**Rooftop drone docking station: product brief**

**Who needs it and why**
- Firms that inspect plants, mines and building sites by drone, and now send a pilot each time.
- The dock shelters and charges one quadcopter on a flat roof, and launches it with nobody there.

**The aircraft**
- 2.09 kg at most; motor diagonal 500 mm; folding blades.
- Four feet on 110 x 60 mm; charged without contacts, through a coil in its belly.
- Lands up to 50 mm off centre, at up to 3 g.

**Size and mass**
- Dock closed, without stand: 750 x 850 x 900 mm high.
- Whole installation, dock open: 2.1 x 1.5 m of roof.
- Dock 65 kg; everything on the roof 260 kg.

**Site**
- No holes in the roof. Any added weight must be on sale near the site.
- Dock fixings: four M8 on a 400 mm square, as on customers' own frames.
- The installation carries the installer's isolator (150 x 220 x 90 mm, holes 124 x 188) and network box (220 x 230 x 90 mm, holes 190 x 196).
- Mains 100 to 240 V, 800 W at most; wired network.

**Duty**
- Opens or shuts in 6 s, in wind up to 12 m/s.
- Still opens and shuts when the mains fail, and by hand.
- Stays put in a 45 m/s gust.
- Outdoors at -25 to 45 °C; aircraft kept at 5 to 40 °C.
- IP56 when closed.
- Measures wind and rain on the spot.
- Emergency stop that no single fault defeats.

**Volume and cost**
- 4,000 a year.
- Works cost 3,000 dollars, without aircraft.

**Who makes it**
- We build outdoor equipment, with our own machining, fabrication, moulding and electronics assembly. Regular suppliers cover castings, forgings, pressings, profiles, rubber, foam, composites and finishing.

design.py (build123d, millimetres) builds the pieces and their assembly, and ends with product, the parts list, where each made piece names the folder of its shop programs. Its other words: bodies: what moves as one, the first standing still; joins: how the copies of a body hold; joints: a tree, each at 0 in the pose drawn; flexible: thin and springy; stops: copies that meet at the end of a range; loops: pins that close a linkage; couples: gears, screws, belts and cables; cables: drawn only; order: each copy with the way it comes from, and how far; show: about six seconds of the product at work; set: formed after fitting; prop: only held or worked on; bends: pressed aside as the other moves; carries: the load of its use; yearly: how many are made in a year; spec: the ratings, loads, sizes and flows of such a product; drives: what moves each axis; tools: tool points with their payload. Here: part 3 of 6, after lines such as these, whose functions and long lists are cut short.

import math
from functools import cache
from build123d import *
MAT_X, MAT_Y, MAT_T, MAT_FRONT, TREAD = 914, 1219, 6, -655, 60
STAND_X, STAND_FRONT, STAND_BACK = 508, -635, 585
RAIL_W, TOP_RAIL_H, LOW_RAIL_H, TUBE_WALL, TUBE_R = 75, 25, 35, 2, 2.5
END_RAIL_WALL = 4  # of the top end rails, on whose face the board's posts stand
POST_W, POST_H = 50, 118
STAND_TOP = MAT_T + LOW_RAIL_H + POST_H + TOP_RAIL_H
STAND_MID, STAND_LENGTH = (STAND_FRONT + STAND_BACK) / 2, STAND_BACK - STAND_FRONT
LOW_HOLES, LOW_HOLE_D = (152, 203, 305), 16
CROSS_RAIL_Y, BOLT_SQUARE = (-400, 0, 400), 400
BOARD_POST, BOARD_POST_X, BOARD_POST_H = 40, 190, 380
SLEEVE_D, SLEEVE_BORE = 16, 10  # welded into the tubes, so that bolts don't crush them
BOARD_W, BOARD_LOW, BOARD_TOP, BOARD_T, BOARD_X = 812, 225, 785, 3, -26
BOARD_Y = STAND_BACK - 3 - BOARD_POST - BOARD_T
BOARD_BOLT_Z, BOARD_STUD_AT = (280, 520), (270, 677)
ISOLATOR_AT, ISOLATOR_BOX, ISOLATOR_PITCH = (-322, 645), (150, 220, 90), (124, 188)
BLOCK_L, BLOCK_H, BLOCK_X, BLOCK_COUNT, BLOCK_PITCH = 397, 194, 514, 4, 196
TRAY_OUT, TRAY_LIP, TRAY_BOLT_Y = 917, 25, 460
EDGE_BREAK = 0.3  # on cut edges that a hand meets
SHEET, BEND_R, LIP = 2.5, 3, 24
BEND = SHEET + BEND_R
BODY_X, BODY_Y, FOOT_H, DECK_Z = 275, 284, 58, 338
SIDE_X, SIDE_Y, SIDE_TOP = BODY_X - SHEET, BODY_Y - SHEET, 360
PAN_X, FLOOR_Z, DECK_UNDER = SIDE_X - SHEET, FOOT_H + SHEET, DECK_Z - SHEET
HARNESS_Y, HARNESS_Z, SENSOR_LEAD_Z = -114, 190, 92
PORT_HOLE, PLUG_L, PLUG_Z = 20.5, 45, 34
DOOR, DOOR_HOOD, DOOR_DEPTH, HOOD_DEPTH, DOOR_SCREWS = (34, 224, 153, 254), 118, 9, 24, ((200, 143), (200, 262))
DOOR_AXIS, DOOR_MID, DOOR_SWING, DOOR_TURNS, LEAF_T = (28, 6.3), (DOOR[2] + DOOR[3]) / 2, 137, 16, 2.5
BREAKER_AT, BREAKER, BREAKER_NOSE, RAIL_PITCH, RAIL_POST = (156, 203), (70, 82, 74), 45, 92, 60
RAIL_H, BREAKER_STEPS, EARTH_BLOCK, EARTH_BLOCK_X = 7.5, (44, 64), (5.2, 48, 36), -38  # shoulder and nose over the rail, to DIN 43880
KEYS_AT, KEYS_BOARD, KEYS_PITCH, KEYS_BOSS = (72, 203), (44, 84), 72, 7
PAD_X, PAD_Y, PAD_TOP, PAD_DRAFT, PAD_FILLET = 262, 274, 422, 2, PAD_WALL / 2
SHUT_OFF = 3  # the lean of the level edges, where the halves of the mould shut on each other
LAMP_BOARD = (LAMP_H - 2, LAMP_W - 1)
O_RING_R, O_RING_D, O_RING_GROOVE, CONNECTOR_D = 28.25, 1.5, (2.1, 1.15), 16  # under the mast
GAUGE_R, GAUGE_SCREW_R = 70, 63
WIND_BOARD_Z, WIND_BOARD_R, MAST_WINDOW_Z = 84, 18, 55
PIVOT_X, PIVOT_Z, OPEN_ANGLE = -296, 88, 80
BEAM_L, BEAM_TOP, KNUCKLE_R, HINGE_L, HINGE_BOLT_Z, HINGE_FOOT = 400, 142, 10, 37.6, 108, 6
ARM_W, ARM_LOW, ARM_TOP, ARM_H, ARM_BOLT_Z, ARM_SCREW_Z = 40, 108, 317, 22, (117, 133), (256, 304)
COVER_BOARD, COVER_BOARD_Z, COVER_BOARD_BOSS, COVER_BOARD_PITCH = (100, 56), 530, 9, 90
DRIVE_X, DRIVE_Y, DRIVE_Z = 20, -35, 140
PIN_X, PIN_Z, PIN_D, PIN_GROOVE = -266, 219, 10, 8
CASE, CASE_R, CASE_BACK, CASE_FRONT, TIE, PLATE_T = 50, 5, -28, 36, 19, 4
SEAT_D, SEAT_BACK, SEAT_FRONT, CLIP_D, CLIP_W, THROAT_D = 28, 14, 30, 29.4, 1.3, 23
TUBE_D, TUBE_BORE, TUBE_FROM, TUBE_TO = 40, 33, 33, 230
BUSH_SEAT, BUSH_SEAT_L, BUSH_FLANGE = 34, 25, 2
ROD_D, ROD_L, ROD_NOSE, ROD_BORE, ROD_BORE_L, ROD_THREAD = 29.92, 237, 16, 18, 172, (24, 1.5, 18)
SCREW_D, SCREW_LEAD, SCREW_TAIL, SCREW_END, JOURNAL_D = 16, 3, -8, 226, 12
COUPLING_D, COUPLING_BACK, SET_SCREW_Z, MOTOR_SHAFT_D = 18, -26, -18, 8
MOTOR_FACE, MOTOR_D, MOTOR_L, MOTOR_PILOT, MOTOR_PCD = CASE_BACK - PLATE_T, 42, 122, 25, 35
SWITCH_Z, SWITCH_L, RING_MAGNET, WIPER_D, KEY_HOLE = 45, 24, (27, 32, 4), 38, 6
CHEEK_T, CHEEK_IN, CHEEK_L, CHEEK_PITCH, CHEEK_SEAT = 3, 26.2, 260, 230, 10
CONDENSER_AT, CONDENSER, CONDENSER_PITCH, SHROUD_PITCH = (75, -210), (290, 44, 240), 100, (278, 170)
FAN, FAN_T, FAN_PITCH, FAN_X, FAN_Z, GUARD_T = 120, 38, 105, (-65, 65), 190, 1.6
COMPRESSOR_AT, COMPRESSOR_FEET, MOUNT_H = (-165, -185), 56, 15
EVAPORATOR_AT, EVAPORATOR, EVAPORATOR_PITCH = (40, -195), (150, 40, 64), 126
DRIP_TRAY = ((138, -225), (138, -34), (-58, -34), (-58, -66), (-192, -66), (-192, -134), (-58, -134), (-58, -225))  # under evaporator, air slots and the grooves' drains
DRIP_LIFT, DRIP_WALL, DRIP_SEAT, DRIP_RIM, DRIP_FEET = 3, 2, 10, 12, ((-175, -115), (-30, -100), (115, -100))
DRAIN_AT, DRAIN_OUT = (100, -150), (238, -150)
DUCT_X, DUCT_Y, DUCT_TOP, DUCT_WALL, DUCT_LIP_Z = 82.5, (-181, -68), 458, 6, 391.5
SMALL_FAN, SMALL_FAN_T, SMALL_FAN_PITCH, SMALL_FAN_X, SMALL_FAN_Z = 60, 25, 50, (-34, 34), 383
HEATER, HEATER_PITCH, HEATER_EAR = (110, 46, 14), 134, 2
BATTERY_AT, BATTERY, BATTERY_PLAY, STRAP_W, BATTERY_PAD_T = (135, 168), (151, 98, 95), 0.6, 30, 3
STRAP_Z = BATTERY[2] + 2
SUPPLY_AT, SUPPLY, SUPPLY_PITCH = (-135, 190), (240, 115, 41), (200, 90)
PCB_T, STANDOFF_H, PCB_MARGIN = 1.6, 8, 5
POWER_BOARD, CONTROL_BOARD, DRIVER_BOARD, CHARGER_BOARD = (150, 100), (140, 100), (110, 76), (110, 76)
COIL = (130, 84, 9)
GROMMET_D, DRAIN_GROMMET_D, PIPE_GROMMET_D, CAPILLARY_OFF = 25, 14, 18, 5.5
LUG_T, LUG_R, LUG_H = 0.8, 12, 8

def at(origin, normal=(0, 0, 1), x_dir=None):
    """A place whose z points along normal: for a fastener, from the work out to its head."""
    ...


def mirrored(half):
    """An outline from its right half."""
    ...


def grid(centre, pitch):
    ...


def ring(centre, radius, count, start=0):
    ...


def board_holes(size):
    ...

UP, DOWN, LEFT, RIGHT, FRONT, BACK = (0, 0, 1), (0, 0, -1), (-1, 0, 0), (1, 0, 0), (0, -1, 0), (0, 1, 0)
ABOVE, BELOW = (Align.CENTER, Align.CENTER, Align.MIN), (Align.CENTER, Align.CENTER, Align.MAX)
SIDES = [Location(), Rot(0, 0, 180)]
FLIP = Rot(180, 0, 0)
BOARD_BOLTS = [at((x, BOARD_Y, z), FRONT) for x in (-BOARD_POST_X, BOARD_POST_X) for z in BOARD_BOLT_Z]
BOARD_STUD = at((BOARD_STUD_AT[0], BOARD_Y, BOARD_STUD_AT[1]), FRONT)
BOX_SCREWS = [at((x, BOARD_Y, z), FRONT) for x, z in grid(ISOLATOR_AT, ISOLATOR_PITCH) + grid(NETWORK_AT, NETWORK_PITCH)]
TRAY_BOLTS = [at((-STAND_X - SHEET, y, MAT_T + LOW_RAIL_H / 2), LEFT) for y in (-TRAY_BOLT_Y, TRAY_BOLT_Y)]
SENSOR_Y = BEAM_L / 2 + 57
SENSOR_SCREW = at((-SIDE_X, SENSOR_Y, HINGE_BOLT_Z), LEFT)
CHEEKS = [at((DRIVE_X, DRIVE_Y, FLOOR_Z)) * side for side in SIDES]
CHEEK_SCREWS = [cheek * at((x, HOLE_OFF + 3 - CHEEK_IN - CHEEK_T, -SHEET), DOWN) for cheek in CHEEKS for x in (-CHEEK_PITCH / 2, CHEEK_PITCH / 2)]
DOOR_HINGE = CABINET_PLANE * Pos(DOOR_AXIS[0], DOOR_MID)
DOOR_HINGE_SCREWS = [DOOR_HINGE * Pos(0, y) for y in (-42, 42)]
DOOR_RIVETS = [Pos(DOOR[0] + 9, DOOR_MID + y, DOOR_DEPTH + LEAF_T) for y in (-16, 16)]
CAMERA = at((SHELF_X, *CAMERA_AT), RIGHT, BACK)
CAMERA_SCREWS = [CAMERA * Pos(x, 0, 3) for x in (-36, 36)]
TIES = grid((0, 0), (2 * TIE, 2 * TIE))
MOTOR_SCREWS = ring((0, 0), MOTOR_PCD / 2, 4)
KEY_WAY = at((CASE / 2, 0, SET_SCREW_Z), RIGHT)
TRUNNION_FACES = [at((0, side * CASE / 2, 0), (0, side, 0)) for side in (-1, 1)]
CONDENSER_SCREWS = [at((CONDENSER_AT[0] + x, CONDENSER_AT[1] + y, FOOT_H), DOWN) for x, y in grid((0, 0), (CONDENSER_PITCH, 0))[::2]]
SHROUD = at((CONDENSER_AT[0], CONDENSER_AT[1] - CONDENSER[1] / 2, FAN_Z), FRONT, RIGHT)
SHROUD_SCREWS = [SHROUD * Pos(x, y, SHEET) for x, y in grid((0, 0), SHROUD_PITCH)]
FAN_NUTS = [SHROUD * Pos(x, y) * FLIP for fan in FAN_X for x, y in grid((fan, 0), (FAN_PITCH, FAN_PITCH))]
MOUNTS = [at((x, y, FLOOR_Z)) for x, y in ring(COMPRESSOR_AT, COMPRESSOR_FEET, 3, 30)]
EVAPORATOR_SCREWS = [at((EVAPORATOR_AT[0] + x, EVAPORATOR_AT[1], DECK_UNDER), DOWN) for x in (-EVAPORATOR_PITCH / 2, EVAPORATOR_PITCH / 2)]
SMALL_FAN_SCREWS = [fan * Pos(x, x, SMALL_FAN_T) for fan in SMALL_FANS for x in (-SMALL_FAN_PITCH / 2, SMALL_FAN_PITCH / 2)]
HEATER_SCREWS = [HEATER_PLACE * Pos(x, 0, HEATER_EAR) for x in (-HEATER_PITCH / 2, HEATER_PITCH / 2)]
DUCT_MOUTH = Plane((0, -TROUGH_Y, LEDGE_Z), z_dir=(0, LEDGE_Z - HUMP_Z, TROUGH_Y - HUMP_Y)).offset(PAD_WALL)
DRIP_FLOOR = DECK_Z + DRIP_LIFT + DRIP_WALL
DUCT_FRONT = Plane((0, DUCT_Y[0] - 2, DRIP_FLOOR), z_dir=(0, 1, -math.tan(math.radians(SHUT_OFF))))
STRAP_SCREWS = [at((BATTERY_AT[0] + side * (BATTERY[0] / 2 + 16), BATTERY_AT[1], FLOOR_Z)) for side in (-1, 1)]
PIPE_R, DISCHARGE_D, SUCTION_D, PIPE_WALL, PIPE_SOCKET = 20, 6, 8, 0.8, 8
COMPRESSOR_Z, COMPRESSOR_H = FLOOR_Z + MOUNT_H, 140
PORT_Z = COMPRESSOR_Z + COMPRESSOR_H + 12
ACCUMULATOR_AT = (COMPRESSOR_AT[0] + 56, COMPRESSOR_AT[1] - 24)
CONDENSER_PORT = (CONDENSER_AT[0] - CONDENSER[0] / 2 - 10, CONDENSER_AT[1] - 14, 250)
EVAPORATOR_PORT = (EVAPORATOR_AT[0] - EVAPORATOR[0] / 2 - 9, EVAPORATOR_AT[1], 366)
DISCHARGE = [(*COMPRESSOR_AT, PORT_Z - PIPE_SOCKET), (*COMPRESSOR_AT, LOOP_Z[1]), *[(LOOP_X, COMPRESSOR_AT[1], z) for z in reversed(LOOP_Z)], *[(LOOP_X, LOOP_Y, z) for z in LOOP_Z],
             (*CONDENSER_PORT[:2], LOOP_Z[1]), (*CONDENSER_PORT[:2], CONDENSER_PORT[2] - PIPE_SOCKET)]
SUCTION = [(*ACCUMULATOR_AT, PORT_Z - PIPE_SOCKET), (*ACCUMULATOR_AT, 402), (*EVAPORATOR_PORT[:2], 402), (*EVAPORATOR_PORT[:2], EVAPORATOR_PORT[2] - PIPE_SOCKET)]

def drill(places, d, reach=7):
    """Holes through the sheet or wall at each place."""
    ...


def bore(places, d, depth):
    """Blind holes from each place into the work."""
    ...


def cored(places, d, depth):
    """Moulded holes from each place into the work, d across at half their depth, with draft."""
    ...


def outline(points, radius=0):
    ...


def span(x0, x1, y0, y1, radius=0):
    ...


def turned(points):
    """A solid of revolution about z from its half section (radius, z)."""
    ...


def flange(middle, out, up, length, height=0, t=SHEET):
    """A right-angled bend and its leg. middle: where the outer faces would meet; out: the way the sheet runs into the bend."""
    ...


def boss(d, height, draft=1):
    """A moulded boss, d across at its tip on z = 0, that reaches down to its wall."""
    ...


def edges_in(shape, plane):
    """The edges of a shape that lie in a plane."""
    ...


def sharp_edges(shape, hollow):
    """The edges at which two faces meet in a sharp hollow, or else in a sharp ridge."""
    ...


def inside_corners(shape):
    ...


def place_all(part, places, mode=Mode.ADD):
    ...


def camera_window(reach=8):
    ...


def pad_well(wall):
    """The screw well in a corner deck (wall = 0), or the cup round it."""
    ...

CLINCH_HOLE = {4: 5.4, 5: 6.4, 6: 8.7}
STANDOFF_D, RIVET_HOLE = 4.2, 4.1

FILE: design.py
# ================================================================ cover drive
def make_bearing_block():
    with BuildPart() as block:
        with BuildSketch(Plane.XY.offset(CASE_BACK)):
            Rectangle(CASE, CASE)
        extrude(amount=CASE_FRONT - CASE_BACK)
        add(turned([(0, CASE_BACK), (SEAT_D / 2 + 0.5, CASE_BACK), (SEAT_D / 2, CASE_BACK + 0.5), (SEAT_D / 2, SEAT_BACK - CLIP_W), (CLIP_D / 2, SEAT_BACK - CLIP_W), (CLIP_D / 2, SEAT_BACK),
                    (SEAT_D / 2, SEAT_BACK), (SEAT_D / 2, SEAT_FRONT), (THROAT_D / 2, SEAT_FRONT), (THROAT_D / 2, TUBE_FROM), (TUBE_D / 2 + 0.1, TUBE_FROM), (TUBE_D / 2 + 0.1, CASE_FRONT), (0, CASE_FRONT)]), mode=Mode.SUBTRACT)
        for face, way in ((CASE_BACK, DOWN), (CASE_FRONT, UP)):
            holes = [at((x, y, face), way) for x, y in TIES]
            bore(holes, 5, 15)
            bore(holes, 4.2, 18)
        bore(TRUNNION_FACES, 7.98, CASE / 2)
        bore([KEY_WAY], KEY_HOLE, CASE / 2)  # for the set screw's key
    return block.part


def end_plate(hole):
    with BuildPart() as plate:
        with BuildSketch():
            RectangleRounded(CASE, CASE, CASE_R)
            Circle(hole / 2, mode=Mode.SUBTRACT)
        extrude(amount=PLATE_T)
        drill([Pos(x, y) for x, y in TIES], 5.3)
    return plate.part


def make_motor_plate():
    with BuildPart() as plate:
        add(end_plate(MOTOR_PILOT + 0.3))
        with Locations(*[(x, y, PLATE_T) for x, y in MOTOR_SCREWS]):
            CounterSinkHole(1.7, 3.4, counter_sink_angle=90)
    return plate.part


def make_guide_plate():
    return end_plate(WIPER_D)

def make_guide_tube():
    return turned([(TUBE_BORE / 2, TUBE_FROM), (TUBE_D / 2, TUBE_FROM), (TUBE_D / 2, TUBE_TO), (BUSH_SEAT / 2 + 0.5, TUBE_TO), (BUSH_SEAT / 2, TUBE_TO - 0.5),
                   (BUSH_SEAT / 2, TUBE_TO - BUSH_SEAT_L), (TUBE_BORE / 2, TUBE_TO - BUSH_SEAT_L)])


def make_push_rod():
    thread, _, thread_l = ROD_THREAD
    with BuildPart() as rod:
        with BuildSketch(Plane.XZ) as section:
            Polygon((thread / 2, 0), (ROD_D / 2 - 0.5, 0), (ROD_D / 2, 0.5), (ROD_D / 2, ROD_L + ROD_NOSE), (0, ROD_L + ROD_NOSE), (0, ROD_BORE_L + 5.4), (ROD_BORE / 2, ROD_BORE_L),
                    (ROD_BORE / 2, thread_l + 6), (thread / 2 - 0.75, thread_l + 6), (thread / 2 - 0.75, thread_l), (thread / 2, thread_l), align=None)
            fillet(section.vertices().group_by(Axis.Y)[-1].sort_by(Axis.X)[-1], 8)
        revolve(axis=Axis.Z)
        drill([at((0, 0, ROD_L), BACK)], PIN_D + 2, ROD_D)
    return rod.part


def make_coupling():
    """Joins the motor to the lead screw, and bears on the inner ring of the rear bearing."""
    r = COUPLING_D / 2
    with BuildPart() as coupling:
        add(turned([(MOTOR_SHAFT_D / 2 + 0.01, COUPLING_BACK), (r - 0.5, COUPLING_BACK), (r, COUPLING_BACK + 0.5), (r, SEAT_BACK - 4), (8, SEAT_BACK - 3), (8, SEAT_BACK),
                    (JOURNAL_D / 2 + 0.01, SEAT_BACK), (JOURNAL_D / 2 + 0.01, SCREW_TAIL - 1), (MOTOR_SHAFT_D / 2 + 0.01, SCREW_TAIL - 1)]))
        drill([at((0, 0, 0), BACK)], 4, r)
        bore([at((r, 0, SET_SCREW_Z), RIGHT)], 4, r)
    return coupling.part


ROD_PIN = [(0, -3), (7.5, -3), (8, -2.5), (8, 0), (PIN_D / 2 - 0.03, 0), (PIN_D / 2 - 0.03, ARM_W + 0.4), (PIN_GROOVE / 2, ARM_W + 0.4), (PIN_GROOVE / 2, ARM_W + 1.5),
           (PIN_D / 2 - 0.03, ARM_W + 1.5), (PIN_D / 2 - 0.03, ARM_W + 3.5), (PIN_D / 2 - 1.03, ARM_W + 4.5), (0, ARM_W + 4.5)]


def make_rod_pin():
    return turned(ROD_PIN)


def make_cheek():
    """One of the two angles between which a drive swings. Origin on the floor under the trunnions."""
    outer, high, bend = -CHEEK_IN - CHEEK_T, DRIVE_Z - FLOOR_Z, BEND_R + CHEEK_T
    with BuildPart() as cheek:
        with BuildSketch(Plane.XZ.offset(CHEEK_IN)) as side:
            Polygon(*mirrored([(CHEEK_L / 2, bend), (CHEEK_L / 2, 20), (13, high + 16)]), align=None)
            fillet(side.vertices().filter_by(lambda v: v.Y > 15), 10)
            with Locations((0, high)):
                Circle(CHEEK_SEAT / 2, mode=Mode.SUBTRACT)
        extrude(amount=CHEEK_T)
        add(flange((0, outer, 0), DOWN, BACK, CHEEK_L, -outer - 2, CHEEK_T))
        drill([CHEEKS[0].inverse() * p for p in CHEEK_SCREWS[:2]], CLINCH_HOLE[6])
    return cheek.part


# ================================================================ climate and electrics
def make_fan_shroud():
    with BuildPart() as shroud:
        with BuildSketch():
            RectangleRounded(CONDENSER[0], 2 * (FLOOR_Z + CONDENSER[2] - FAN_Z), 4)
            with Locations(*[(x, 0) for x in FAN_X]):
                Circle(FAN / 2 - 2, mode=Mode.SUBTRACT)
        extrude(amount=SHEET)
        drill([SHROUD.inverse() * p for p in SHROUD_SCREWS], 4.5)
        drill([SHROUD.inverse() * p for p in FAN_NUTS], CLINCH_HOLE[4])
    return shroud.part


def drip_form(wall):
    """The drip tray's outside (wall = 0), or a surface that far inside it."""
    with BuildPart() as form:
        with BuildSketch(Plane.XY.offset(DECK_Z + DRIP_RIM)):
            add(outline(DRIP_TRAY, 6))
            if wall:
                offset(amount=-wall)
        extrude(amount=wall + DRIP_LIFT - DRIP_RIM, taper=3)
        fillet(form.edges().group_by(Axis.Z)[0], 1.5 * DRIP_WALL - wall)
    return form.part


def make_drip_tray():
    """Stands clear of the deck's rivets and hatch, and takes the condensate and all rain that passes the pad."""
    drain, posts = Pos(*DRAIN_AT, DRIP_FLOOR), [Pos(p.position.X, p.position.Y, DRIP_FLOOR - 1) for p in EVAPORATOR_SCREWS]
    seat, sole = DECK_Z + DRIP_SEAT - DRIP_FLOOR + 1, DECK_Z - DRIP_FLOOR + 1
    with BuildPart() as tray:
        add(drip_form(0))
        add(drip_form(DRIP_WALL), mode=Mode.SUBTRACT)
        place_all(turned([(0, sole), (4.6, sole), (4.8, 0), (4.6, seat), (0, seat)]), posts)
        place_all(boss(3, DRIP_LIFT + 1), [at((x, y, DECK_Z), DOWN) for x, y in DRIP_FEET])
        with BuildSketch(Plane.XY.offset(DRIP_FLOOR)):  # closes the gap under the evaporator
            with Locations((EVAPORATOR_AT[0], DUCT_Y[0] + 3)):
                Rectangle(EVAPORATOR[0] + 2, 1.4)
        extrude(amount=seat - 1, taper=1)
        place_all(turned([(0, -1), (4.2, -1), (4, -21), (0, -21)]), [drain])
        fillet(inside_corners(tray), DRIP_WALL / 4)
        cored([p * Pos(0, 0, seat) for p in posts], 4.6, DRIP_SEAT)
        cored([drain], 5, 21)
    return tray.part


def duct_form(wall):
    """A hood from the evaporator to the supply slots. It stands in the drip tray, and the pad closes its mouth."""
    with BuildPart() as form:
        with BuildSketch(Plane.XY.offset(DRIP_FLOOR)):
            add(span(EVAPORATOR_AT[0] - DUCT_X + wall, EVAPORATOR_AT[0] + DUCT_X - wall, DUCT_Y[0] - DUCT_WALL, DUCT_Y[1] - wall))
        extrude(amount=DUCT_TOP - DRIP_FLOOR - wall, taper=1)
        split(bisect_by=DUCT_FRONT.offset(wall))
        split(bisect_by=Plane((0, DUCT_Y[0], DUCT_TOP - 22), z_dir=(0, 1, -1)).offset(wall))
    return form.part


def duct_ways():
    """The saddle that fits over the evaporator, and the notch for the heater's lead and the tray's water."""
    with BuildPart() as ways:
        with BuildSketch(Plane.XY.offset(DRIP_FLOOR)):
            with Locations((EVAPORATOR_AT[0], DUCT_Y[0])):
                Rectangle(2 * (DUCT_X - DUCT_WALL), 4 * DUCT_WALL)
        extrude(amount=DECK_Z + DRIP_SEAT + EVAPORATOR[2] + 4 - DRIP_FLOOR, taper=1)
        split(bisect_by=DUCT_FRONT)
        with BuildSketch(Plane.XY.offset(DRIP_FLOOR)):
            with Locations((EVAPORATOR_AT[0] - DUCT_X, DUCT_Y[0] + 19)):
                Rectangle(4 * DUCT_WALL, 7.5)
        extrude(amount=22, taper=SHUT_OFF)
    return ways.part


def duct_lip():
    """What is taken off the low side of the mouth, which would else run out to a feather edge."""
    with BuildPart() as lip:
        with BuildSketch(Plane.XY.offset(DUCT_LIP_Z)):
            with Locations((EVAPORATOR_AT[0], DUCT_Y[1] - DUCT_WALL)):
                Rectangle(2 * (DUCT_X - DUCT_WALL), 2 * DUCT_WALL)
        extrude(amount=20, taper=-SHUT_OFF)
    return lip.part


def make_air_duct():
    with BuildPart() as duct:
        add(duct_form(0))
        add(duct_form(DUCT_WALL), mode=Mode.SUBTRACT)
        add([duct_ways(), duct_lip()], mode=Mode.SUBTRACT)
        split(bisect_by=DUCT_MOUTH)
    return duct.part


def pipe(points, d):
    with BuildPart() as tube:
        with BuildLine() as path:
            FilletPolyline(*points, radius=PIPE_R)
        with BuildSketch(Plane.XY.shift_origin(points[0][:2]).offset(points[0][2])):
            Circle(d / 2)
            Circle(d / 2 - PIPE_WALL, mode=Mode.SUBTRACT)
        sweep(path=path.line)
    return tube.part


def make_discharge_pipe():
    return pipe(DISCHARGE, DISCHARGE_D)


def make_suction_pipe():
    return pipe(SUCTION, SUCTION_D)


def make_battery_strap():
    half, high = BATTERY[0] / 2 + BATTERY_PLAY + SHEET, STRAP_Z + SHEET
    with BuildPart() as strap:
        with BuildSketch(Plane.XY.offset(STRAP_Z)):
            Rectangle(2 * (half - BEND), STRAP_W)
            Rectangle(STRAP_W, BATTERY[1] + 2 * (BATTERY_PLAY - BEND_R))
        extrude(amount=SHEET)
        place_all(flange((0, BATTERY[1] / 2 + BATTERY_PLAY + SHEET, high), BACK, DOWN, STRAP_W, LIP), SIDES)
        place_all(flange((half, 0, high), RIGHT, DOWN, STRAP_W, high - BEND), SIDES)
        place_all(flange((half - SHEET, 0, 0), DOWN, RIGHT, STRAP_W, LIP), SIDES)
        drill([Pos(-BATTERY_AT[0], -BATTERY_AT[1], -FLOOR_Z) * p for p in STRAP_SCREWS], 5.5)
    return strap.part


def make_battery_pad():
    return block((110, STRAP_W - 2, BATTERY_PAD_T), 3)


def circuit_board(size, holes, d=3.2):
    with BuildPart() as board:
        with BuildSketch():
            RectangleRounded(*size, 2)
        extrude(amount=PCB_T)
        if holes:
            drill([Pos(x, y) for x, y in holes], d)
    return board.part


def make_power_board():
    return circuit_board(POWER_BOARD, board_holes(POWER_BOARD))


def make_control_board():
    return circuit_board(CONTROL_BOARD, board_holes(CONTROL_BOARD))


def make_driver_board():
    return circuit_board(DRIVER_BOARD, board_holes(DRIVER_BOARD))


def make_charger_board():
    return circuit_board(CHARGER_BOARD, board_holes(CHARGER_BOARD))


def make_keys_board():
    return circuit_board(KEYS_BOARD, [(0, -KEYS_PITCH / 2), (0, KEYS_PITCH / 2)])


def make_cover_board():
    return circuit_board(COVER_BOARD, [(-COVER_BOARD_PITCH / 2, 0), (COVER_BOARD_PITCH / 2, 0)])


def make_lamp_board():
    return circuit_board(LAMP_BOARD, [])


def make_wind_board():
    with BuildPart() as board:
        Cylinder(WIND_BOARD_R, PCB_T, align=ABOVE)
    return board.part


# ================================================================ stand
def tube(length, w, h, mitre=False, wall=TUBE_WALL):
    """A box section along x, w wide and h high, standing on z = 0. A mitred one has its long side at -y."""
    with BuildPart() as bar:
        with BuildSketch(Plane.YZ):
            with Locations((0, h / 2)):
                RectangleRounded(w, h, TUBE_R)
            add(span(wall - w / 2, w / 2 - wall, wall, h - wall, max(TUBE_R - wall, 0)), mode=Mode.SUBTRACT)
        extrude(amount=length / 2, both=True)
        for side in (-1, 1) if mitre else ():
            split(bisect_by=Plane((side * length / 2, -w / 2, 0), z_dir=(-side, -1, 0)))
    return bar.part


INNER_L, LOW_SIDE_L = 2 * (STAND_X - RAIL_W), STAND_LENGTH - 2 * RAIL_W
LOW_END_HOLES = [at((side * x, -RAIL_W / 2, LOW_RAIL_H / 2), FRONT) for side in (-1, 1) for x in LOW_HOLES]
LOW_SIDE_HOLES = [at((y - STAND_MID, -RAIL_W / 2, LOW_RAIL_H / 2), FRONT) for y in (-TRAY_BOLT_Y, TRAY_BOLT_Y)]
DOCK_RAIL_HOLES = [at((x, 0, TOP_RAIL_H)) for x in (-BOLT_SQUARE / 2, BOLT_SQUARE / 2)]
BOARD_POST_HOLES = [at((z - STAND_TOP - BOARD_POST_H / 2, -BOARD_POST / 2, BOARD_POST / 2), FRONT) for z in BOARD_BOLT_Z]


def drilled_tube(length, w, h, holes, d):
    with BuildPart() as bar:
        add(tube(length, w, h))
        bore(holes, d, RAIL_W)
    return bar.part


def make_top_end_rail():
    return tube(2 * STAND_X, RAIL_W, TOP_RAIL_H, True, END_RAIL_WALL)


def make_top_side_rail():
    return tube(STAND_LENGTH, RAIL_W, TOP_RAIL_H, True)


def make_cross_rail():
    return tube(INNER_L, RAIL_W, TOP_RAIL_H)


def make_dock_rail():
    return drilled_tube(INNER_L, RAIL_W, TOP_RAIL_H, DOCK_RAIL_HOLES, SLEEVE_D)


def make_low_end_rail():
    with BuildPart() as rail:
        add(drilled_tube(2 * STAND_X, RAIL_W, LOW_RAIL_H, LOW_END_HOLES, LOW_HOLE_D))
        for side in (-1, 1):
            mouths = edges_in(rail, Plane.XZ.offset(side * RAIL_W / 2)).filter_by(GeomType.CIRCLE)
            chamfer(mouths + edges_in(rail, Plane.YZ.offset(side * STAND_X)), EDGE_BREAK)
    return rail.part


def make_low_side_rail():
    return drilled_tube(LOW_SIDE_L, RAIL_W, LOW_RAIL_H, LOW_SIDE_HOLES, SLEEVE_D)


def make_post():
    return tube(POST_H, RAIL_W, POST_W)


def make_board_post():
    return drilled_tube(BOARD_POST_H, BOARD_POST, BOARD_POST, BOARD_POST_HOLES, SLEEVE_D)


def make_dock_sleeve():
    return sleeve(SLEEVE_BORE, SLEEVE_D, -TOP_RAIL_H, 0)


def make_board_sleeve():
    return sleeve(SLEEVE_BORE, SLEEVE_D, -BOARD_POST, 0)


def make_tray_sleeve():
    return sleeve(SLEEVE_BORE, SLEEVE_D, -RAIL_W, 0)


def equipment_board_blank():
    with BuildPart() as board:
        with BuildSketch(Plane.XZ.offset(-BOARD_Y)):
            add(span(BOARD_X - BOARD_W / 2, BOARD_X + BOARD_W / 2, BOARD_LOW, BOARD_TOP, 14))
        extrude(amount=-BOARD_T)
        drill(BOARD_BOLTS + [BOARD_STUD], 9)
        drill(BOX_SCREWS, 6.6)
    return board.part


def make_equipment_board():
    with BuildPart() as board:
        add(equipment_board_blank())
        chamfer([edge for face in board.faces().filter_by(Plane.XZ) for edge in face.outer_wire().edges()], EDGE_BREAK)
    return board.part


def ballast_tray_blank():
    inner, length = -STAND_X, BLOCK_COUNT * BLOCK_PITCH + 6
    with BuildPart() as tray:
        with BuildSketch(Plane.XY.offset(MAT_T)):
            add(span(BEND - TRAY_OUT, inner - BEND, -length / 2, length / 2))
        extrude(amount=SHEET)
        add(flange((-TRAY_OUT, 0, MAT_T), LEFT, UP, length, TRAY_LIP))
        add(flange((inner, 0, MAT_T), RIGHT, UP, length))
        with BuildSketch(Plane.YZ.offset(inner - SHEET)):
            add(span(-TRAY_BOLT_Y - 18, TRAY_BOLT_Y + 18, MAT_T + BEND, MAT_T + LOW_RAIL_H))
        extrude(amount=SHEET)
        drill(TRAY_BOLTS, 9)
    return tray.part


def make_ballast_tray():
    with BuildPart() as tray:
        add(ballast_tray_blank())
        cut_edges = sharp_edges(tray, hollow=False).filter_by(lambda e: e.length > SHEET + 0.1)
        chamfer(cut_edges - edges_in(tray, Plane.XY.offset(MAT_T + BEND)), EDGE_BREAK)  # all but those that face the mat
    return tray.part


# ================================================================ standard parts
def hexagon(across, z0, z1, mode=Mode.ADD):
    with BuildSketch(Plane.XY.offset(z0)) as nut:
        RegularPolygon(across / 2, 6, major_radius=False)
    extrude(nut.sketch, amount=z1 - z0, mode=mode)


def shank(d, length):
    return [(0, -length), (0.4 * d, -length), (d / 2, 0.1 * d - length), (d / 2, 0)]


def cap_screw(d, length):
    head, key = {3: (5.5, 2.5), 4: (7, 3), 5: (8.5, 4), 6: (10, 5)}[d]
    with BuildPart() as screw:
        add(turned([*shank(d, length), (head / 2, 0), (head / 2, 0.9 * d), (head / 2 - 0.1 * d, d), (0, d)]))
        hexagon(key, 0.45 * d, d, Mode.SUBTRACT)
    return screw.part


def button_screw(d, length):
    head, key = {3: (5.7, 2), 4: (7.6, 2.5), 5: (9.5, 3), 6: (10.5, 4)}[d]
    with BuildPart() as screw:
        add(turned([*shank(d, length), (head / 2, 0), (head / 2, 0.08 * d), (0.45 * head, 0.22 * d), (0.33 * head, 0.43 * d), (0.22 * head, 0.55 * d), (0, 0.55 * d)]))
        hexagon(key, 0.2 * d, d, Mode.SUBTRACT)
    return screw.part


def countersunk_screw(d, length):
    with BuildPart() as screw:
        add(turned([*shank(d, length)[:3], (d / 2, -0.62 * d), (1.12 * d, 0), (0, 0)]))
        hexagon(2, -1.5, 0, Mode.SUBTRACT)
    return screw.part


def tapping_screw(d, length):
    with BuildPart() as screw:
        add(turned([(0, -length), (0.1 * d, -length), (d / 2, 0.8 * d - length), (d / 2, 0), (0.95 * d, 0), (0.95 * d, 0.48 * d), (0.62 * d, 0.83 * d), (0, 0.83 * d)]))
        with Locations((0, 0, 0.83 * d)):
            Box(d, 0.2 * d, 0.8 * d, mode=Mode.SUBTRACT)
            Box(0.2 * d, d, 0.8 * d, mode=Mode.SUBTRACT)
    return screw.part


def m8_bolt(length):
    with BuildPart() as bolt:
        add(turned([*shank(8, length), (0, 0)]))
        hexagon(13, 0, 5.3)
    return bolt.part


def hex_nut(d):
    across, high = {3: (5.5, 2.4), 5: (8, 4.7), 8: (13, 6.8), 16: (20, 4), 20: (26, 5)}[d]
    with BuildPart() as nut:
        hexagon(across, 0, high)
        drill([Location()], d, high)
    return nut.part


def lock_nut(d):
    high, top, ring_d = {3: (2.4, 4, 5.2), 5: (4.7, 6.2, 7.5), 8: (6.8, 9.2, 12.2)}[d]
    with BuildPart() as nut:
        add(hex_nut(d))
        add(turned([(d / 2, high), (ring_d / 2, high), (0.43 * ring_d, top), (d / 2, top)]))
    return nut.part


def make_lug():
    with BuildPart() as lug:
        with BuildSketch():
            Circle(4.5)
            add(span(0, LUG_R, -2.2, 2.2))
            Circle(2.65, mode=Mode.SUBTRACT)
        extrude(amount=LUG_T)
        with Locations((LUG_R, 0)):
            Cylinder(2.2, LUG_H, align=ABOVE)
    return lug.part


def sleeve(bore_d, d, z0, z1):
    return turned([(bore_d / 2, z0), (d / 2, z0), (d / 2, z1), (bore_d / 2, z1)])


def clinch_nut(d):
    body, high = {4: (7.9, 2), 5: (8.7, 2), 6: (11, 4)}[d]
    return turned([(d / 2, -0.9), (CLINCH_HOLE[d] / 2, -0.9), (CLINCH_HOLE[d] / 2, 0), (body / 2, 0), (body / 2, high), (d / 2, high)])


def flanged_bush(bore_d, d, length, rim, t=1):
    return turned([(bore_d / 2, t - length), (d / 2 - 0.3, t - length), (d / 2, t - length + 0.8), (d / 2, 0), (rim / 2, 0), (rim / 2, t), (bore_d / 2, t)])


def sealed_rivet(tail=4.5):
    back = -2 * SHEET
    return turned([(0, back - tail), (1.6, back - tail), (2.2, back - tail + 0.9), (2.9, back - 1.6), (2.6, back - 0.3), (2, back), (2, 0), (4, 0), (4, 0.6), (2.7, 1.4), (1.1, 1.7), (1.1, 0.5), (0, 0.5)])


def grommet(panel, hole=GROMMET_D):
    r = hole / 2
    return turned([(r - 3, -panel - 2), (r, -panel - 2), (r + 1.2, -panel - 0.4), (r + 1.2, -panel), (r, -panel), (r, 0), (r + 3, 0), (r + 3, 2), (r - 3, 2)])


def blanking_plug(hole, length):
    r = hole / 2 + 0.04
    return turned([(0, -length), (r - 0.5, -length), (r, 0.5 - length), (r, 0), (r + 2, 0), (r + 2, 0.8), (r + 1, 1.2), (0, 1.2)])


def make_well_plug():
    """Closes a screw well of the pad, flush with its deck."""
    with BuildPart() as stopper:
        add(pad_well(0.04))
        split(bisect_by=Plane.XY.offset(PAD_TOP - 10))
        split(bisect_by=Plane.XY.offset(PAD_TOP), keep=Keep.BOTTOM)
    return stopper.part


def make_pipe_grommet():
    with BuildPart() as bushing:
        add(grommet(SHEET, PIPE_GROMMET_D))
        add(sleeve(SUCTION_D, PIPE_GROMMET_D - 2, -SHEET - 2, 2))
        drill([Pos(0, -CAPILLARY_OFF)], 2)
    return bushing.part


def make_hinge_magnet():
    with BuildPart() as holder:
        hexagon(6, 43.1, 48)
        add(turned([(0, 48), (5, 48), (5, 50), (0, 50)]))
    return holder.part


def make_hinge_screw():
    with BuildPart() as screw:
        add(turned([*shank(10, 16)[:3], (5, -3), (4, -3), (4, 0), (5.98, 0), (5.98, 40), (9, 40), (9, 47.2), (8.2, 48), (0, 48)]))
        hexagon(6, 43.1, 48, Mode.SUBTRACT)
    return screw.part


def make_circlip():
    with BuildPart() as clip:
        add(sleeve(23.6, CLIP_D, 0, 1.2))
        Box(CLIP_D, 6, 4, align=(Align.MIN, Align.CENTER, Align.CENTER), mode=Mode.SUBTRACT)
    return clip.part


def make_e_clip():
    with BuildPart() as clip:
        add(sleeve(PIN_GROOVE, 16, 0, 1))
        Box(10, 6.6, 4, align=(Align.MIN, Align.CENTER, Align.CENTER), mode=Mode.SUBTRACT)
    return clip.part


def make_set_screw():
    with BuildPart() as screw:
        add(turned([*shank(4, 6), (0, 0)]))
        hexagon(2, -2, 0, Mode.SUBTRACT)
    return screw.part


def make_rail_post():
    with BuildPart() as post:
        hexagon(7, -RAIL_POST, 0)
        bore([Location(), Pos(0, 0, -RAIL_POST) * FLIP], 4, 10)
    return post.part


def make_compressor_mount():
    with BuildPart() as mount:
        Cylinder(7.5, MOUNT_H, align=ABOVE)
        bore([FLIP, Pos(0, 0, MOUNT_H)], 4, 4.5)
    return mount.part


# ================================================================ bought units
def block(size, radius=2):
    """A case of that size, standing on z = 0."""
    with BuildPart() as case:
        with BuildSketch():
            RectangleRounded(size[0], size[1], radius)
        extrude(amount=size[2])
    return case.part


def tapped_box(size, holes, d, depth, radius=2):
    with BuildPart() as case:
        add(block(size, radius))
        bore([at((x, y, 0), DOWN) for x, y in holes], d, depth)
    return case.part


def make_gear_motor():
    r = MOTOR_D / 2
    with BuildPart() as motor:
        add(turned([(0, -MOTOR_L), (r - 2, -MOTOR_L), (r, 2 - MOTOR_L), (r, -38), (r - 0.6, -38), (r - 0.6, -36), (r, -36), (r, 0), (MOTOR_PILOT / 2, 0), (MOTOR_PILOT / 2, 2.5), (4.1, 2.5), (4.1, -20), (0, -20)]))
        bore([Pos(x, y) for x, y in MOTOR_SCREWS], 3, 8)
        hexagon(4, -MOTOR_L, 6 - MOTOR_L, Mode.SUBTRACT)  # in the rotor's end, for the hand release
    return motor.part


def make_motor_shaft():
    with BuildPart() as shaft:
        add(turned([(0, -19.9), (MOTOR_SHAFT_D / 2, -19.9), (MOTOR_SHAFT_D / 2, 21.5), (3.5, 22), (0, 22)]))
        with Locations((MOTOR_SHAFT_D / 2, 0, 6)):
            Box(2, 8, 20, align=ABOVE, mode=Mode.SUBTRACT)
    return shaft.part


def make_lead_screw():
    with BuildPart() as screw:
        add(turned([(0, SCREW_TAIL), (JOURNAL_D / 2 - 0.5, SCREW_TAIL), (JOURNAL_D / 2, SCREW_TAIL + 0.5), (JOURNAL_D / 2, SEAT_FRONT), (SCREW_D / 2, SEAT_FRONT), (SCREW_D / 2, SCREW_END - 2), (SCREW_D / 2 - 2, SCREW_END), (0, SCREW_END)]))
        drill([at((0, 0, 0), BACK)], 4, SCREW_D)
    return screw.part


def make_lead_nut():
    inner, outer, spigot = SCREW_D / 2 + 0.05, TUBE_BORE / 2 - 0.15, ROD_THREAD[0] / 2
    seat, step = RING_MAGNET[0] / 2 - 0.05, -RING_MAGNET[2] - 0.2
    with BuildPart() as nut:
        add(turned([(inner, -20), (outer - 1, -20), (outer, -19), (outer, step), (seat, step), (seat, 0), (spigot, 0), (spigot, 14), (spigot - 1, 15), (inner, 15)]))
        with Locations(*[(0, side * outer, -20) for side in (-1, 1)]):  # flats for a 30 mm spanner
            Box(2 * outer, 2 * outer - 30, 8, align=ABOVE, mode=Mode.SUBTRACT)
    return nut.part


def make_end_switch():
    with BuildPart() as switch:
        with Locations((TUBE_D / 2 + 3, 0)):
            Box(8, 10, SWITCH_L, align=ABOVE)
        add(sleeve(TUBE_D, TUBE_D + 1.6, 8, 16))
        Cylinder(TUBE_D / 2, SWITCH_L, align=ABOVE, mode=Mode.SUBTRACT)
    return switch.part


def make_angle_sensor():
    """Its head faces the magnet in the hinge screw. A spigot locates it, and takes its lead through the side panel."""
    with BuildPart() as sensor:
        with BuildSketch(Plane.XZ.offset(-SENSOR_Y)):
            Polygon((-SIDE_X, PIVOT_Z - 7), (-SIDE_X, HINGE_BOLT_Z + 7), (-SIDE_X - 4, HINGE_BOLT_Z + 7), (-SIDE_X - 4, PIVOT_Z + 7), (PIVOT_X, PIVOT_Z + 7), (PIVOT_X, PIVOT_Z - 7), align=None)
            with Locations((PIVOT_X, PIVOT_Z)):
                Circle(9)
        extrude(amount=6, both=True)
        drill([SENSOR_SCREW], 4.5)
        with Locations(at((-SIDE_X, SENSOR_Y, SENSOR_LEAD_Z), RIGHT)):
            Cylinder(2.9, 5, align=ABOVE)
    return sensor.part


def fan_frame(side, depth, pitch, hole):
    with BuildPart() as frame:
        with BuildSketch(Plane.XY, Plane.XY.offset(depth - 5)):
            RectangleRounded(side, side, 4)
        extrude(amount=5)
        Cylinder(side / 2 - 0.2, depth, align=ABOVE)
        with GridLocations(pitch, pitch, 2, 2):
            Cylinder(4, depth, align=ABOVE)
        drill([Location()], side - 4.4, depth)
        Cylinder(0.22 * side, 4, align=ABOVE)
        with PolarLocations(side / 4, 4):
            Box(side / 2 - 3, 4, 4, align=ABOVE)
        drill([Pos(x, y) for x, y in grid((0, 0), (pitch, pitch))], hole, depth)
    return frame.part


def make_fan_guard():
    with BuildPart() as guard:
        with BuildSketch():
            for radius in range(FAN // 2, 10, -8):
                Circle(radius)
                Circle(radius - GUARD_T, mode=Mode.SUBTRACT)
            for turn in (-45, 45):
                Rectangle(FAN_PITCH * math.sqrt(2), 2 * GUARD_T, rotation=turn)
            with GridLocations(FAN_PITCH, FAN_PITCH, 2, 2):
                Circle(4.5)
                Circle(2.6, mode=Mode.SUBTRACT)
        extrude(amount=GUARD_T)
    return guard.part


def fan_rotor(side, depth):
    with BuildPart() as rotor:
        with Locations((0, 0, 4)):
            Cylinder(0.22 * side, depth - 5, align=ABOVE)
        with Locations((0, 0, depth / 2 + 2)):
            with PolarLocations(0.29 * side, 5):
                Box(0.28 * side, 1.05 * depth, 1.2, rotation=(40, 0, 0))
    return rotor.part


def finned_coil(size, inset):
    """Two end plates with a pack of fins between them, standing on z = 0."""
    length, depth, high = size
    with BuildPart() as coil:
        with Locations((-length / 2 + 8, 0), (length / 2 - 8, 0)):
            Box(16, depth, high, align=ABOVE)
        with Locations((0, -inset / 2, high / 2)):
            with GridLocations(8, 0, int((length - 36) / 8), 1):
                Box(1, depth - inset, high - 8)
            with Locations(*[(0, 0, z) for z in range(16 - high // 2, high // 2, 32)]):
                Box(length - 16, 7, 7)
    return coil.part


def make_condenser():
    x, y, z = CONDENSER_PORT
    with BuildPart() as condenser:
        place_all(finned_coil(CONDENSER, 12), [Pos(*CONDENSER_AT, FLOOR_Z) * SIDES[1]])
        with Locations((*CONDENSER_AT, FLOOR_Z)):
            Box(CONDENSER[0], 12, 14, align=ABOVE)
        with Locations(*[(CONDENSER_AT[0], CONDENSER_AT[1], FAN_Z + side * (FLOOR_Z + CONDENSER[2] - FAN_Z - 1)) for side in (-1, 1)]):  # these close the fans' plenum
            Box(*CONDENSER[:2], 2)
        with Locations((x + 2, y, z)):  # header, with the filter drier under it
            Box(18, 16, 150, align=BELOW)
        bore([Pos(x, y, z)], DISCHARGE_D + 0.1, PIPE_SOCKET)
        bore(CONDENSER_SCREWS, 4, 12)
        bore(SHROUD_SCREWS, 4, 12)
    return condenser.part


def make_evaporator():
    x, y, z = EVAPORATOR_PORT
    base = DECK_Z + DRIP_SEAT
    with BuildPart() as evaporator:
        place_all(finned_coil(EVAPORATOR, 0), [Pos(*EVAPORATOR_AT, base)])
        with Locations((*EVAPORATOR_AT, base), (*EVAPORATOR_AT, base + EVAPORATOR[2] + 2 - 12)):
            Box(EVAPORATOR[0], EVAPORATOR[1], 14, align=ABOVE)
        with Locations((x + 1, y, z)):
            Box(18, 16, 14, align=BELOW)
        bore([Pos(x, y, z)], SUCTION_D + 0.1, PIPE_SOCKET)
        bore(EVAPORATOR_SCREWS, 4, 24)
        bore(SMALL_FAN_SCREWS, 4, SMALL_FAN_T + 8)
        bore(HEATER_SCREWS, 4, 12)
    return evaporator.part


def make_heater():
    with BuildPart() as heater:
        with BuildSketch():
            Rectangle(HEATER_PITCH + 12, 16)
        extrude(amount=HEATER_EAR)
        drill([Pos(x, 0) for x in (-HEATER_PITCH / 2, HEATER_PITCH / 2)], 4.5)
        with BuildSketch():
            Rectangle(*HEATER[:2])
            with GridLocations(8, 20, 12, 2):
                Rectangle(6, 14, mode=Mode.SUBTRACT)
        extrude(amount=HEATER[2])
    return heater.part

def make_compressor():
    with BuildPart() as compressor:
        with BuildSketch(Plane.XY.offset(COMPRESSOR_Z)):
            add(outline(ring(COMPRESSOR_AT, COMPRESSOR_FEET + 20, 3, 30), 9))
        extrude(amount=2.5)
        place_all(turned([(0, 0), (34, 0), (38, 6), (38, COMPRESSOR_H - 12), (34, COMPRESSOR_H - 4), (20, COMPRESSOR_H), (5, COMPRESSOR_H), (5, COMPRESSOR_H + 12), (0, COMPRESSOR_H + 12)]), [Pos(*COMPRESSOR_AT, COMPRESSOR_Z)])
        place_all(turned([(0, -105), (10, -105), (15, -97), (15, -22), (6, -12), (6, 0), (0, 0)]), [Pos(*ACCUMULATOR_AT, PORT_Z)])
        with Locations(Pos(*COMPRESSOR_AT, PORT_Z - 85) * Rot(0, 0, -23)):  # the accumulator's bracket
            Box(60, 12, 14, align=(Align.MIN, Align.CENTER, Align.CENTER))
        place_all(turned([(0, 0), (3, 0), (3, 26), (6, 26), (6, 44), (0, 44)]), [at((*ACCUMULATOR_AT, PORT_Z - 35), FRONT)])  # capped 1/4 in SAE service valve, to evacuate and charge
        with Locations((COMPRESSOR_AT[0], COMPRESSOR_AT[1] + 44, COMPRESSOR_Z + 85)):  # inverter
            Box(64, 22, 70)
        bore([Pos(*COMPRESSOR_AT, PORT_Z)], DISCHARGE_D + 0.1, PIPE_SOCKET)
        bore([Pos(*ACCUMULATOR_AT, PORT_Z)], SUCTION_D + 0.1, PIPE_SOCKET)
        drill([p * Pos(0, 0, MOUNT_H) for p in MOUNTS], 4.5, 3)
    return compressor.part


def make_battery():
    with BuildPart() as battery:
        add(block(BATTERY, 3))
        with Locations((-62, -35, BATTERY[2]), (-62, 35, BATTERY[2])):
            Box(8, 6.3, 5, align=ABOVE)
    return battery.part


def make_power_supply():
    with BuildPart() as supply:
        add(tapped_box(SUPPLY, grid((0, 0), SUPPLY_PITCH), 4, 4.5, 1))
        with Locations((SUPPLY[0] / 2, 0, 20)):  # terminals' step
            Box(34, SUPPLY[1] - 6, 30, align=ABOVE, mode=Mode.SUBTRACT)
        with Locations((SUPPLY[0] / 2 - 9, 0, 20)):
            with GridLocations(0, 9.5, 1, 9):
                Box(12, 7.5, 6, align=ABOVE)
    return supply.part


def rail_device(size):
    """A case that clips on a 35 mm rail (EN 60715), whose face lies at z = 0."""
    with BuildPart() as case:
        with Locations((0, 0, -5.5)):
            Box(size[0], size[1], size[2] + 5.5, align=ABOVE)
        Box(size[0], 35.1, 1.1, align=BELOW, mode=Mode.SUBTRACT)
        Box(size[0], 33.8, 10, align=BELOW, mode=Mode.SUBTRACT)
    return case.part


def make_breaker():
    """Two-pole breaker and surge arrester, 2 x 2 modules."""
    (width, high, toggle), (shoulder, nose) = BREAKER, BREAKER_STEPS
    with BuildPart() as breaker:
        add(rail_device((width, high, shoulder)))
        Box(width, BREAKER_NOSE, nose, align=ABOVE)
        with Locations((width / 4, 4, nose)):
            Box(30, 8, toggle - nose, align=ABOVE)
    return breaker.part


def make_din_rail():
    with BuildPart() as rail:
        with BuildSketch(Plane.YZ):
            Polygon(*mirrored([(13.5, -1), (13.5, RAIL_H - 1), (17.5, RAIL_H - 1), (17.5, RAIL_H), (12.5, RAIL_H), (12.5, 0)]), align=None)
        extrude(amount=RAIL_PITCH / 2 + 7, both=True)
        drill([Pos(x, 0) for x in (-RAIL_PITCH / 2, RAIL_PITCH / 2)], 4.5, 2)
    return rail.part


EMERGENCY_STOP_D = 22  # threaded body in the hole
EMERGENCY_STOP_COLLAR = 29.5  # collar diameter
EMERGENCY_STOP_COLLAR_H = 11  # collar height
EMERGENCY_STOP_HEAD = 40  # mushroom head diameter
EMERGENCY_STOP_HEAD_H = 19  # head height
EMERGENCY_STOP_RISE = 39  # head's top above the panel, without a key
EMERGENCY_STOP_TRAVEL = 5  # travel to the latch
EMERGENCY_STOP_KEY_D = 0  # lock barrel in the head, 0 for twist release
EMERGENCY_STOP_PANEL = 2  # panel thickness that it is drawn for
EMERGENCY_STOP_MAX_PANEL = 5  # thickest panel
EMERGENCY_STOP_NUT = 29  # fixing ring diameter
EMERGENCY_STOP_NUT_H = 6  # fixing ring height
EMERGENCY_STOP_DEEP = 47  # depth behind the panel's front, without solder tabs
EMERGENCY_STOP_BLOCK_W = 10  # width of one contact block
EMERGENCY_STOP_BLOCK_L = 38  # length of the contact blocks
EMERGENCY_STOP_BLOCKS = 2  # contact blocks side by side
EMERGENCY_STOP_SCREW = 5.5  # head of a terminal screw, turned from behind (0: solder tabs)
EMERGENCY_STOP_TERM_W = 0  # solder tab's width (0: screw terminals)
EMERGENCY_STOP_TERM_T = 0  # solder tab's thickness
EMERGENCY_STOP_TERM_L = 0  # solder tab's length


def make_emergency_stop_body():
    with BuildPart() as body:
        Cylinder(EMERGENCY_STOP_COLLAR / 2, EMERGENCY_STOP_COLLAR_H, align=(Align.CENTER, Align.CENTER, Align.MIN))
        fillet(body.edges().group_by(Axis.Z)[-1], 1.2)
        Cylinder(EMERGENCY_STOP_D / 2, EMERGENCY_STOP_MAX_PANEL + EMERGENCY_STOP_NUT_H + 2, rotation=(180, 0, 0), align=(Align.CENTER, Align.CENTER, Align.MIN))
        with Locations((0, 0, EMERGENCY_STOP_COLLAR_H)):
            Cylinder(0.41 * EMERGENCY_STOP_D + 0.15, 2 * EMERGENCY_STOP_TRAVEL + 2, mode=Mode.SUBTRACT)  # the head's stem slides here
    return body.part


def make_emergency_stop_head():
    with BuildPart() as head:
        with Locations((0, 0, EMERGENCY_STOP_RISE - EMERGENCY_STOP_HEAD_H / 2)):
            Cylinder(EMERGENCY_STOP_HEAD / 2, EMERGENCY_STOP_HEAD_H)
        fillet(head.edges().group_by(Axis.Z)[-1], 0.5 * EMERGENCY_STOP_HEAD_H)
        fillet(head.edges().group_by(Axis.Z)[0], 1.5)
        with Locations((0, 0, EMERGENCY_STOP_COLLAR_H - 0.8)):
            Cylinder(0.41 * EMERGENCY_STOP_D, EMERGENCY_STOP_RISE - EMERGENCY_STOP_COLLAR_H - 2, align=(Align.CENTER, Align.CENTER, Align.MIN))
        if EMERGENCY_STOP_KEY_D:
            with Locations((0, 0, EMERGENCY_STOP_RISE - 1)):
                Cylinder(EMERGENCY_STOP_KEY_D / 2, 5, align=(Align.CENTER, Align.CENTER, Align.MIN))
            with Locations((0, 0, EMERGENCY_STOP_RISE + 4)):
                Box(2, 0.55 * EMERGENCY_STOP_KEY_D, 6, mode=Mode.SUBTRACT)  # keyway
        else:
            with BuildSketch(Plane.XY.offset(EMERGENCY_STOP_RISE)):  # arrows that show the way to turn
                for a in (0, 120, 240):
                    SlotArc(CenterArc((0, 0), 0.19 * EMERGENCY_STOP_HEAD, a, 60), 0.035 * EMERGENCY_STOP_HEAD)
                    with Locations(Location((0.19 * EMERGENCY_STOP_HEAD * math.cos(math.radians(a)), 0.19 * EMERGENCY_STOP_HEAD * math.sin(math.radians(a)), 0), (0, 0, a + 30))):
                        RegularPolygon(0.07 * EMERGENCY_STOP_HEAD, 3)
            extrude(amount=-0.7, mode=Mode.SUBTRACT)
    return head.part


def make_emergency_stop_nut():
    with BuildPart() as nut:
        with Locations((0, 0, -EMERGENCY_STOP_PANEL - EMERGENCY_STOP_NUT_H / 2)):
            Cylinder(EMERGENCY_STOP_NUT / 2, EMERGENCY_STOP_NUT_H)
            with PolarLocations(EMERGENCY_STOP_NUT / 2, 12):
                Cylinder(0.05 * EMERGENCY_STOP_NUT, EMERGENCY_STOP_NUT_H, mode=Mode.SUBTRACT)
            Cylinder(EMERGENCY_STOP_D / 2, EMERGENCY_STOP_NUT_H, mode=Mode.SUBTRACT)
    return nut.part


def make_emergency_stop_contacts():
    top = -EMERGENCY_STOP_MAX_PANEL - EMERGENCY_STOP_NUT_H - 2
    with BuildPart() as contacts:
        with Locations((0, 0, top - 3)):
            Box(EMERGENCY_STOP_COLLAR, EMERGENCY_STOP_COLLAR, 6)  # coupling on the body's end
        fillet(contacts.edges().filter_by(Axis.Z), 2)
        with Locations((0, 0, (top - 6 - EMERGENCY_STOP_DEEP) / 2)):
            with GridLocations(EMERGENCY_STOP_BLOCK_W, 0, EMERGENCY_STOP_BLOCKS, 1):
                Box(EMERGENCY_STOP_BLOCK_W - 0.3, EMERGENCY_STOP_BLOCK_L, EMERGENCY_STOP_DEEP + top - 6)
        if EMERGENCY_STOP_SCREW:
            with GridLocations(EMERGENCY_STOP_BLOCK_W, EMERGENCY_STOP_BLOCK_L, EMERGENCY_STOP_BLOCKS, 2):
                with Locations((0, 0, 8 - EMERGENCY_STOP_DEEP)):
                    Box(4.5, 12, 4.5, mode=Mode.SUBTRACT)  # the wire goes in at the block's end
            with GridLocations(EMERGENCY_STOP_BLOCK_W, EMERGENCY_STOP_BLOCK_L - 10, EMERGENCY_STOP_BLOCKS, 2):
                with Locations((0, 0, -EMERGENCY_STOP_DEEP)):
                    Cylinder(EMERGENCY_STOP_SCREW / 2 + 0.5, 6, mode=Mode.SUBTRACT)
                with Locations((0, 0, 2.2 - EMERGENCY_STOP_DEEP)):
                    Cylinder(EMERGENCY_STOP_SCREW / 2, 2.4)  # terminal screw, sunk
                with Locations((0, 0, 1 - EMERGENCY_STOP_DEEP)):
                    Box(EMERGENCY_STOP_SCREW, 1, 1.6, mode=Mode.SUBTRACT)
        else:
            with Locations((0, 0, -EMERGENCY_STOP_DEEP - EMERGENCY_STOP_TERM_L / 2)):
                with GridLocations(EMERGENCY_STOP_BLOCK_W, EMERGENCY_STOP_BLOCK_L - 1.6 * EMERGENCY_STOP_TERM_W, EMERGENCY_STOP_BLOCKS, 2):
                    Box(EMERGENCY_STOP_TERM_W, EMERGENCY_STOP_TERM_T, EMERGENCY_STOP_TERM_L)
    return contacts.part


def make_socket():
    return turned([(0, -24), (8, -24), (8, -13), (10, -12), (10, 0), (13.5, 0), (13.5, 4), (11, 4), (11, 16), (8.5, 16), (8.5, 5), (0, 5)])


def make_cable_plug():
    with BuildPart() as body:
        add(turned([(11, 6), (13.5, 6), (13.5, 20), (10, 21), (10, PLUG_Z + 7), (7, PLUG_Z + 10), (0, PLUG_Z + 10), (0, 16), (11, 16)]))
        place_all(turned([(0, 0), (8, 0), (8, 28), (9, 28), (9, PLUG_L - 4), (6, PLUG_L), (0, PLUG_L)]), [at((0, 0, PLUG_Z), BACK)])
    return body.part


def make_socket_cap():
    """Seals the socket that has no plug."""
    return turned([(11, 6), (13.5, 6), (13.5, 18), (12.5, 19), (0, 19), (0, 16), (11, 16)])


def make_mast_connector():
    r = CONNECTOR_D / 2
    return turned([(0, -9), (r, -9), (r, 0), (r + 2, 0), (r + 2, 2), (r - 1, 2), (r - 1, 26), (0, 26)])


def make_o_ring():
    with BuildPart() as seal:
        Torus(O_RING_R, O_RING_D / 2)
    return seal.part


def make_buzzer():
    return turned([(0, -24), (10, -24), (10, 0), (13.5, 0), (13.5, 4), (11, 9), (3, 9), (3, 6), (0, 6)])


def make_breather():
    """Lets the battery's gas out of the sealed bay, and evens its pressure. A membrane under the cap keeps water and dust out."""
    with BuildPart() as breather:
        hexagon(24, 0, 4)
        add(turned([(7, -12), (10, -12), (10, 0), (11, 0), (11, 9), (10, 10), (0, 10), (0, 8.5), (7, 8.5)]))
        bore([Pos(0, 0, 3.5)], 14, 3.5)
        drill([at((0, 0, 6.2), way) for way in (RIGHT, BACK)], 4, 12)
    return breather.part


def make_door_hinge():
    """The hinge's fixed half: a strip with a knuckle at each end of its pin."""
    with BuildPart() as strip:
        add(block((9, 96, LEAF_T), 3))
        with BuildSketch(Plane.XZ.offset(25), Plane.XZ.offset(-35)):
            with Locations((0, DOOR_AXIS[1])):
                Circle(3.4)
            add(span(-3.4, 3.4, 1, DOOR_AXIS[1]))
        extrude(amount=10)
        with Locations(at((0, 0, DOOR_AXIS[1]), BACK)):
            Cylinder(1.5, 60)
        drill([DOOR_HINGE.inverse() * p for p in DOOR_HINGE_SCREWS], 3.4)
    return strip.part


def make_door_leaf():
    top = DOOR_DEPTH + LEAF_T
    with BuildPart() as leaf:
        with BuildSketch(Plane.XZ):
            Polygon((0, DOOR_AXIS[1]), (3.4, DOOR_AXIS[1]), (3.4, DOOR_DEPTH), (22, DOOR_DEPTH), (22, top), (0, top), align=None)
            with Locations((0, DOOR_AXIS[1])):
                Circle(3.4)
                Circle(1.55, mode=Mode.SUBTRACT)
        extrude(amount=24.85, both=True)
        drill([Pos(-DOOR_AXIS[0], -DOOR_MID) * p for p in DOOR_RIVETS], RIVET_HOLE)
    return leaf.part


def make_post_cap():
    with BuildPart() as cap:
        add(block((BOARD_POST, BOARD_POST, 3), TUBE_R))
        place_all(block((BOARD_POST - 2 * TUBE_WALL, BOARD_POST - 2 * TUBE_WALL, 12), 1), [FLIP])
    return cap.part


def make_rain_gauge():
    with BuildPart() as gauge:
        add(turned([(0, 1), (55, 1), (56, 0), (GAUGE_R, 0), (GAUGE_R, 3), (GAUGE_R - 1, 4), (57, 4), (55, 9), (52, 10.5), (0, 12)]))
        drill([Pos(x, y) for x, y in ring((0, 0), GAUGE_SCREW_R, 6, 30)], 3.4)
    return gauge.part


def make_mast_camera():
    with BuildPart() as camera:
        add(camera_window())
        with Locations((-12, 0, 2), (12, 0, 2)):
            Cone(5.5, 4.5, 1.5, align=ABOVE)
    return camera.part


def make_cabin_camera():
    with BuildPart() as camera:
        add(block((84, 22, 3), 4))
        add(block((60, 34, 26), 5))
        with Locations((-14, 0, 26), (14, 0, 26)):
            Cone(9, 7, 3, align=ABOVE)
        drill([CAMERA.inverse() * p for p in CAMERA_SCREWS], 3.4, 4)
    return camera.part


def make_charging_coil():
    with BuildPart() as coil:
        add(block(COIL, 30))
        with BuildSketch(Plane.XY.offset(COIL[2] - 4)):
            SlotOverall(70, 26)
        extrude(amount=4, mode=Mode.SUBTRACT)
    return coil.part


def make_isolator():
    with BuildPart() as box:
        add(tapped_box(ISOLATOR_BOX, grid((0, 0), ISOLATOR_PITCH), 6, 12, 6))
        with Locations((ISOLATOR_BOX[0] / 2, -10, 45)):  # its handle, on the side
            Box(62, 14, 14, align=(Align.MIN, Align.CENTER, Align.CENTER))
            with Locations((62, 15, -7)):
                add(block((30, 116, 22), 10))
    return box.part


def make_concrete_block():
    """An 8 x 8 x 16 in two-core block on its side, recessed end toward +x."""
    with BuildPart() as concrete:
        with BuildSketch(Plane.XZ):
            add(span(-BLOCK_L, 0, 0, BLOCK_H, 4))
            for x0, x1 in ((-366, -226), (-175, -56), (-24, 30)):
                add(span(x0, x1, 35, BLOCK_H - 37, 14), mode=Mode.SUBTRACT)
        extrude(amount=BLOCK_H / 2, both=True)
    return concrete.part


def make_mat():
    step = TREAD * math.sqrt(2) / 2
    rows, columns = int(MAT_Y / step) - 2, int(MAT_X / step) - 2
    diamond = Wire.make_polygon(ring((0, 0), step - 5, 4))
    cells = [Face(Pos((i - (columns - 1) / 2) * step, (j - (rows - 1) / 2) * step, MAT_T) * diamond) for i in range(columns) for j in range(rows) if (i + j) % 2]
    with BuildPart() as mat:
        Box(MAT_X, MAT_Y, MAT_T, align=ABOVE)
        extrude(cells, amount=1, dir=DOWN, mode=Mode.SUBTRACT)
    return mat.part


# ================================================================ the aircraft, nose toward -x, standing on z = 0
ROTORS = ((-174, 195, 166, 0), (-174, -195, 166, 38), (179, 175, 133, 180), (179, -175, 133, 131))  # x, y, motor's foot, the way its folded blades lie
FUSELAGE = ((-172, 26, 84, 104), (-150, 60, 76, 110), (-100, 84, 66, 112), (-40, 84, 34, 110), (70, 84, 30, 106), (125, 70, 44, 96))  # x, width, bottom, top
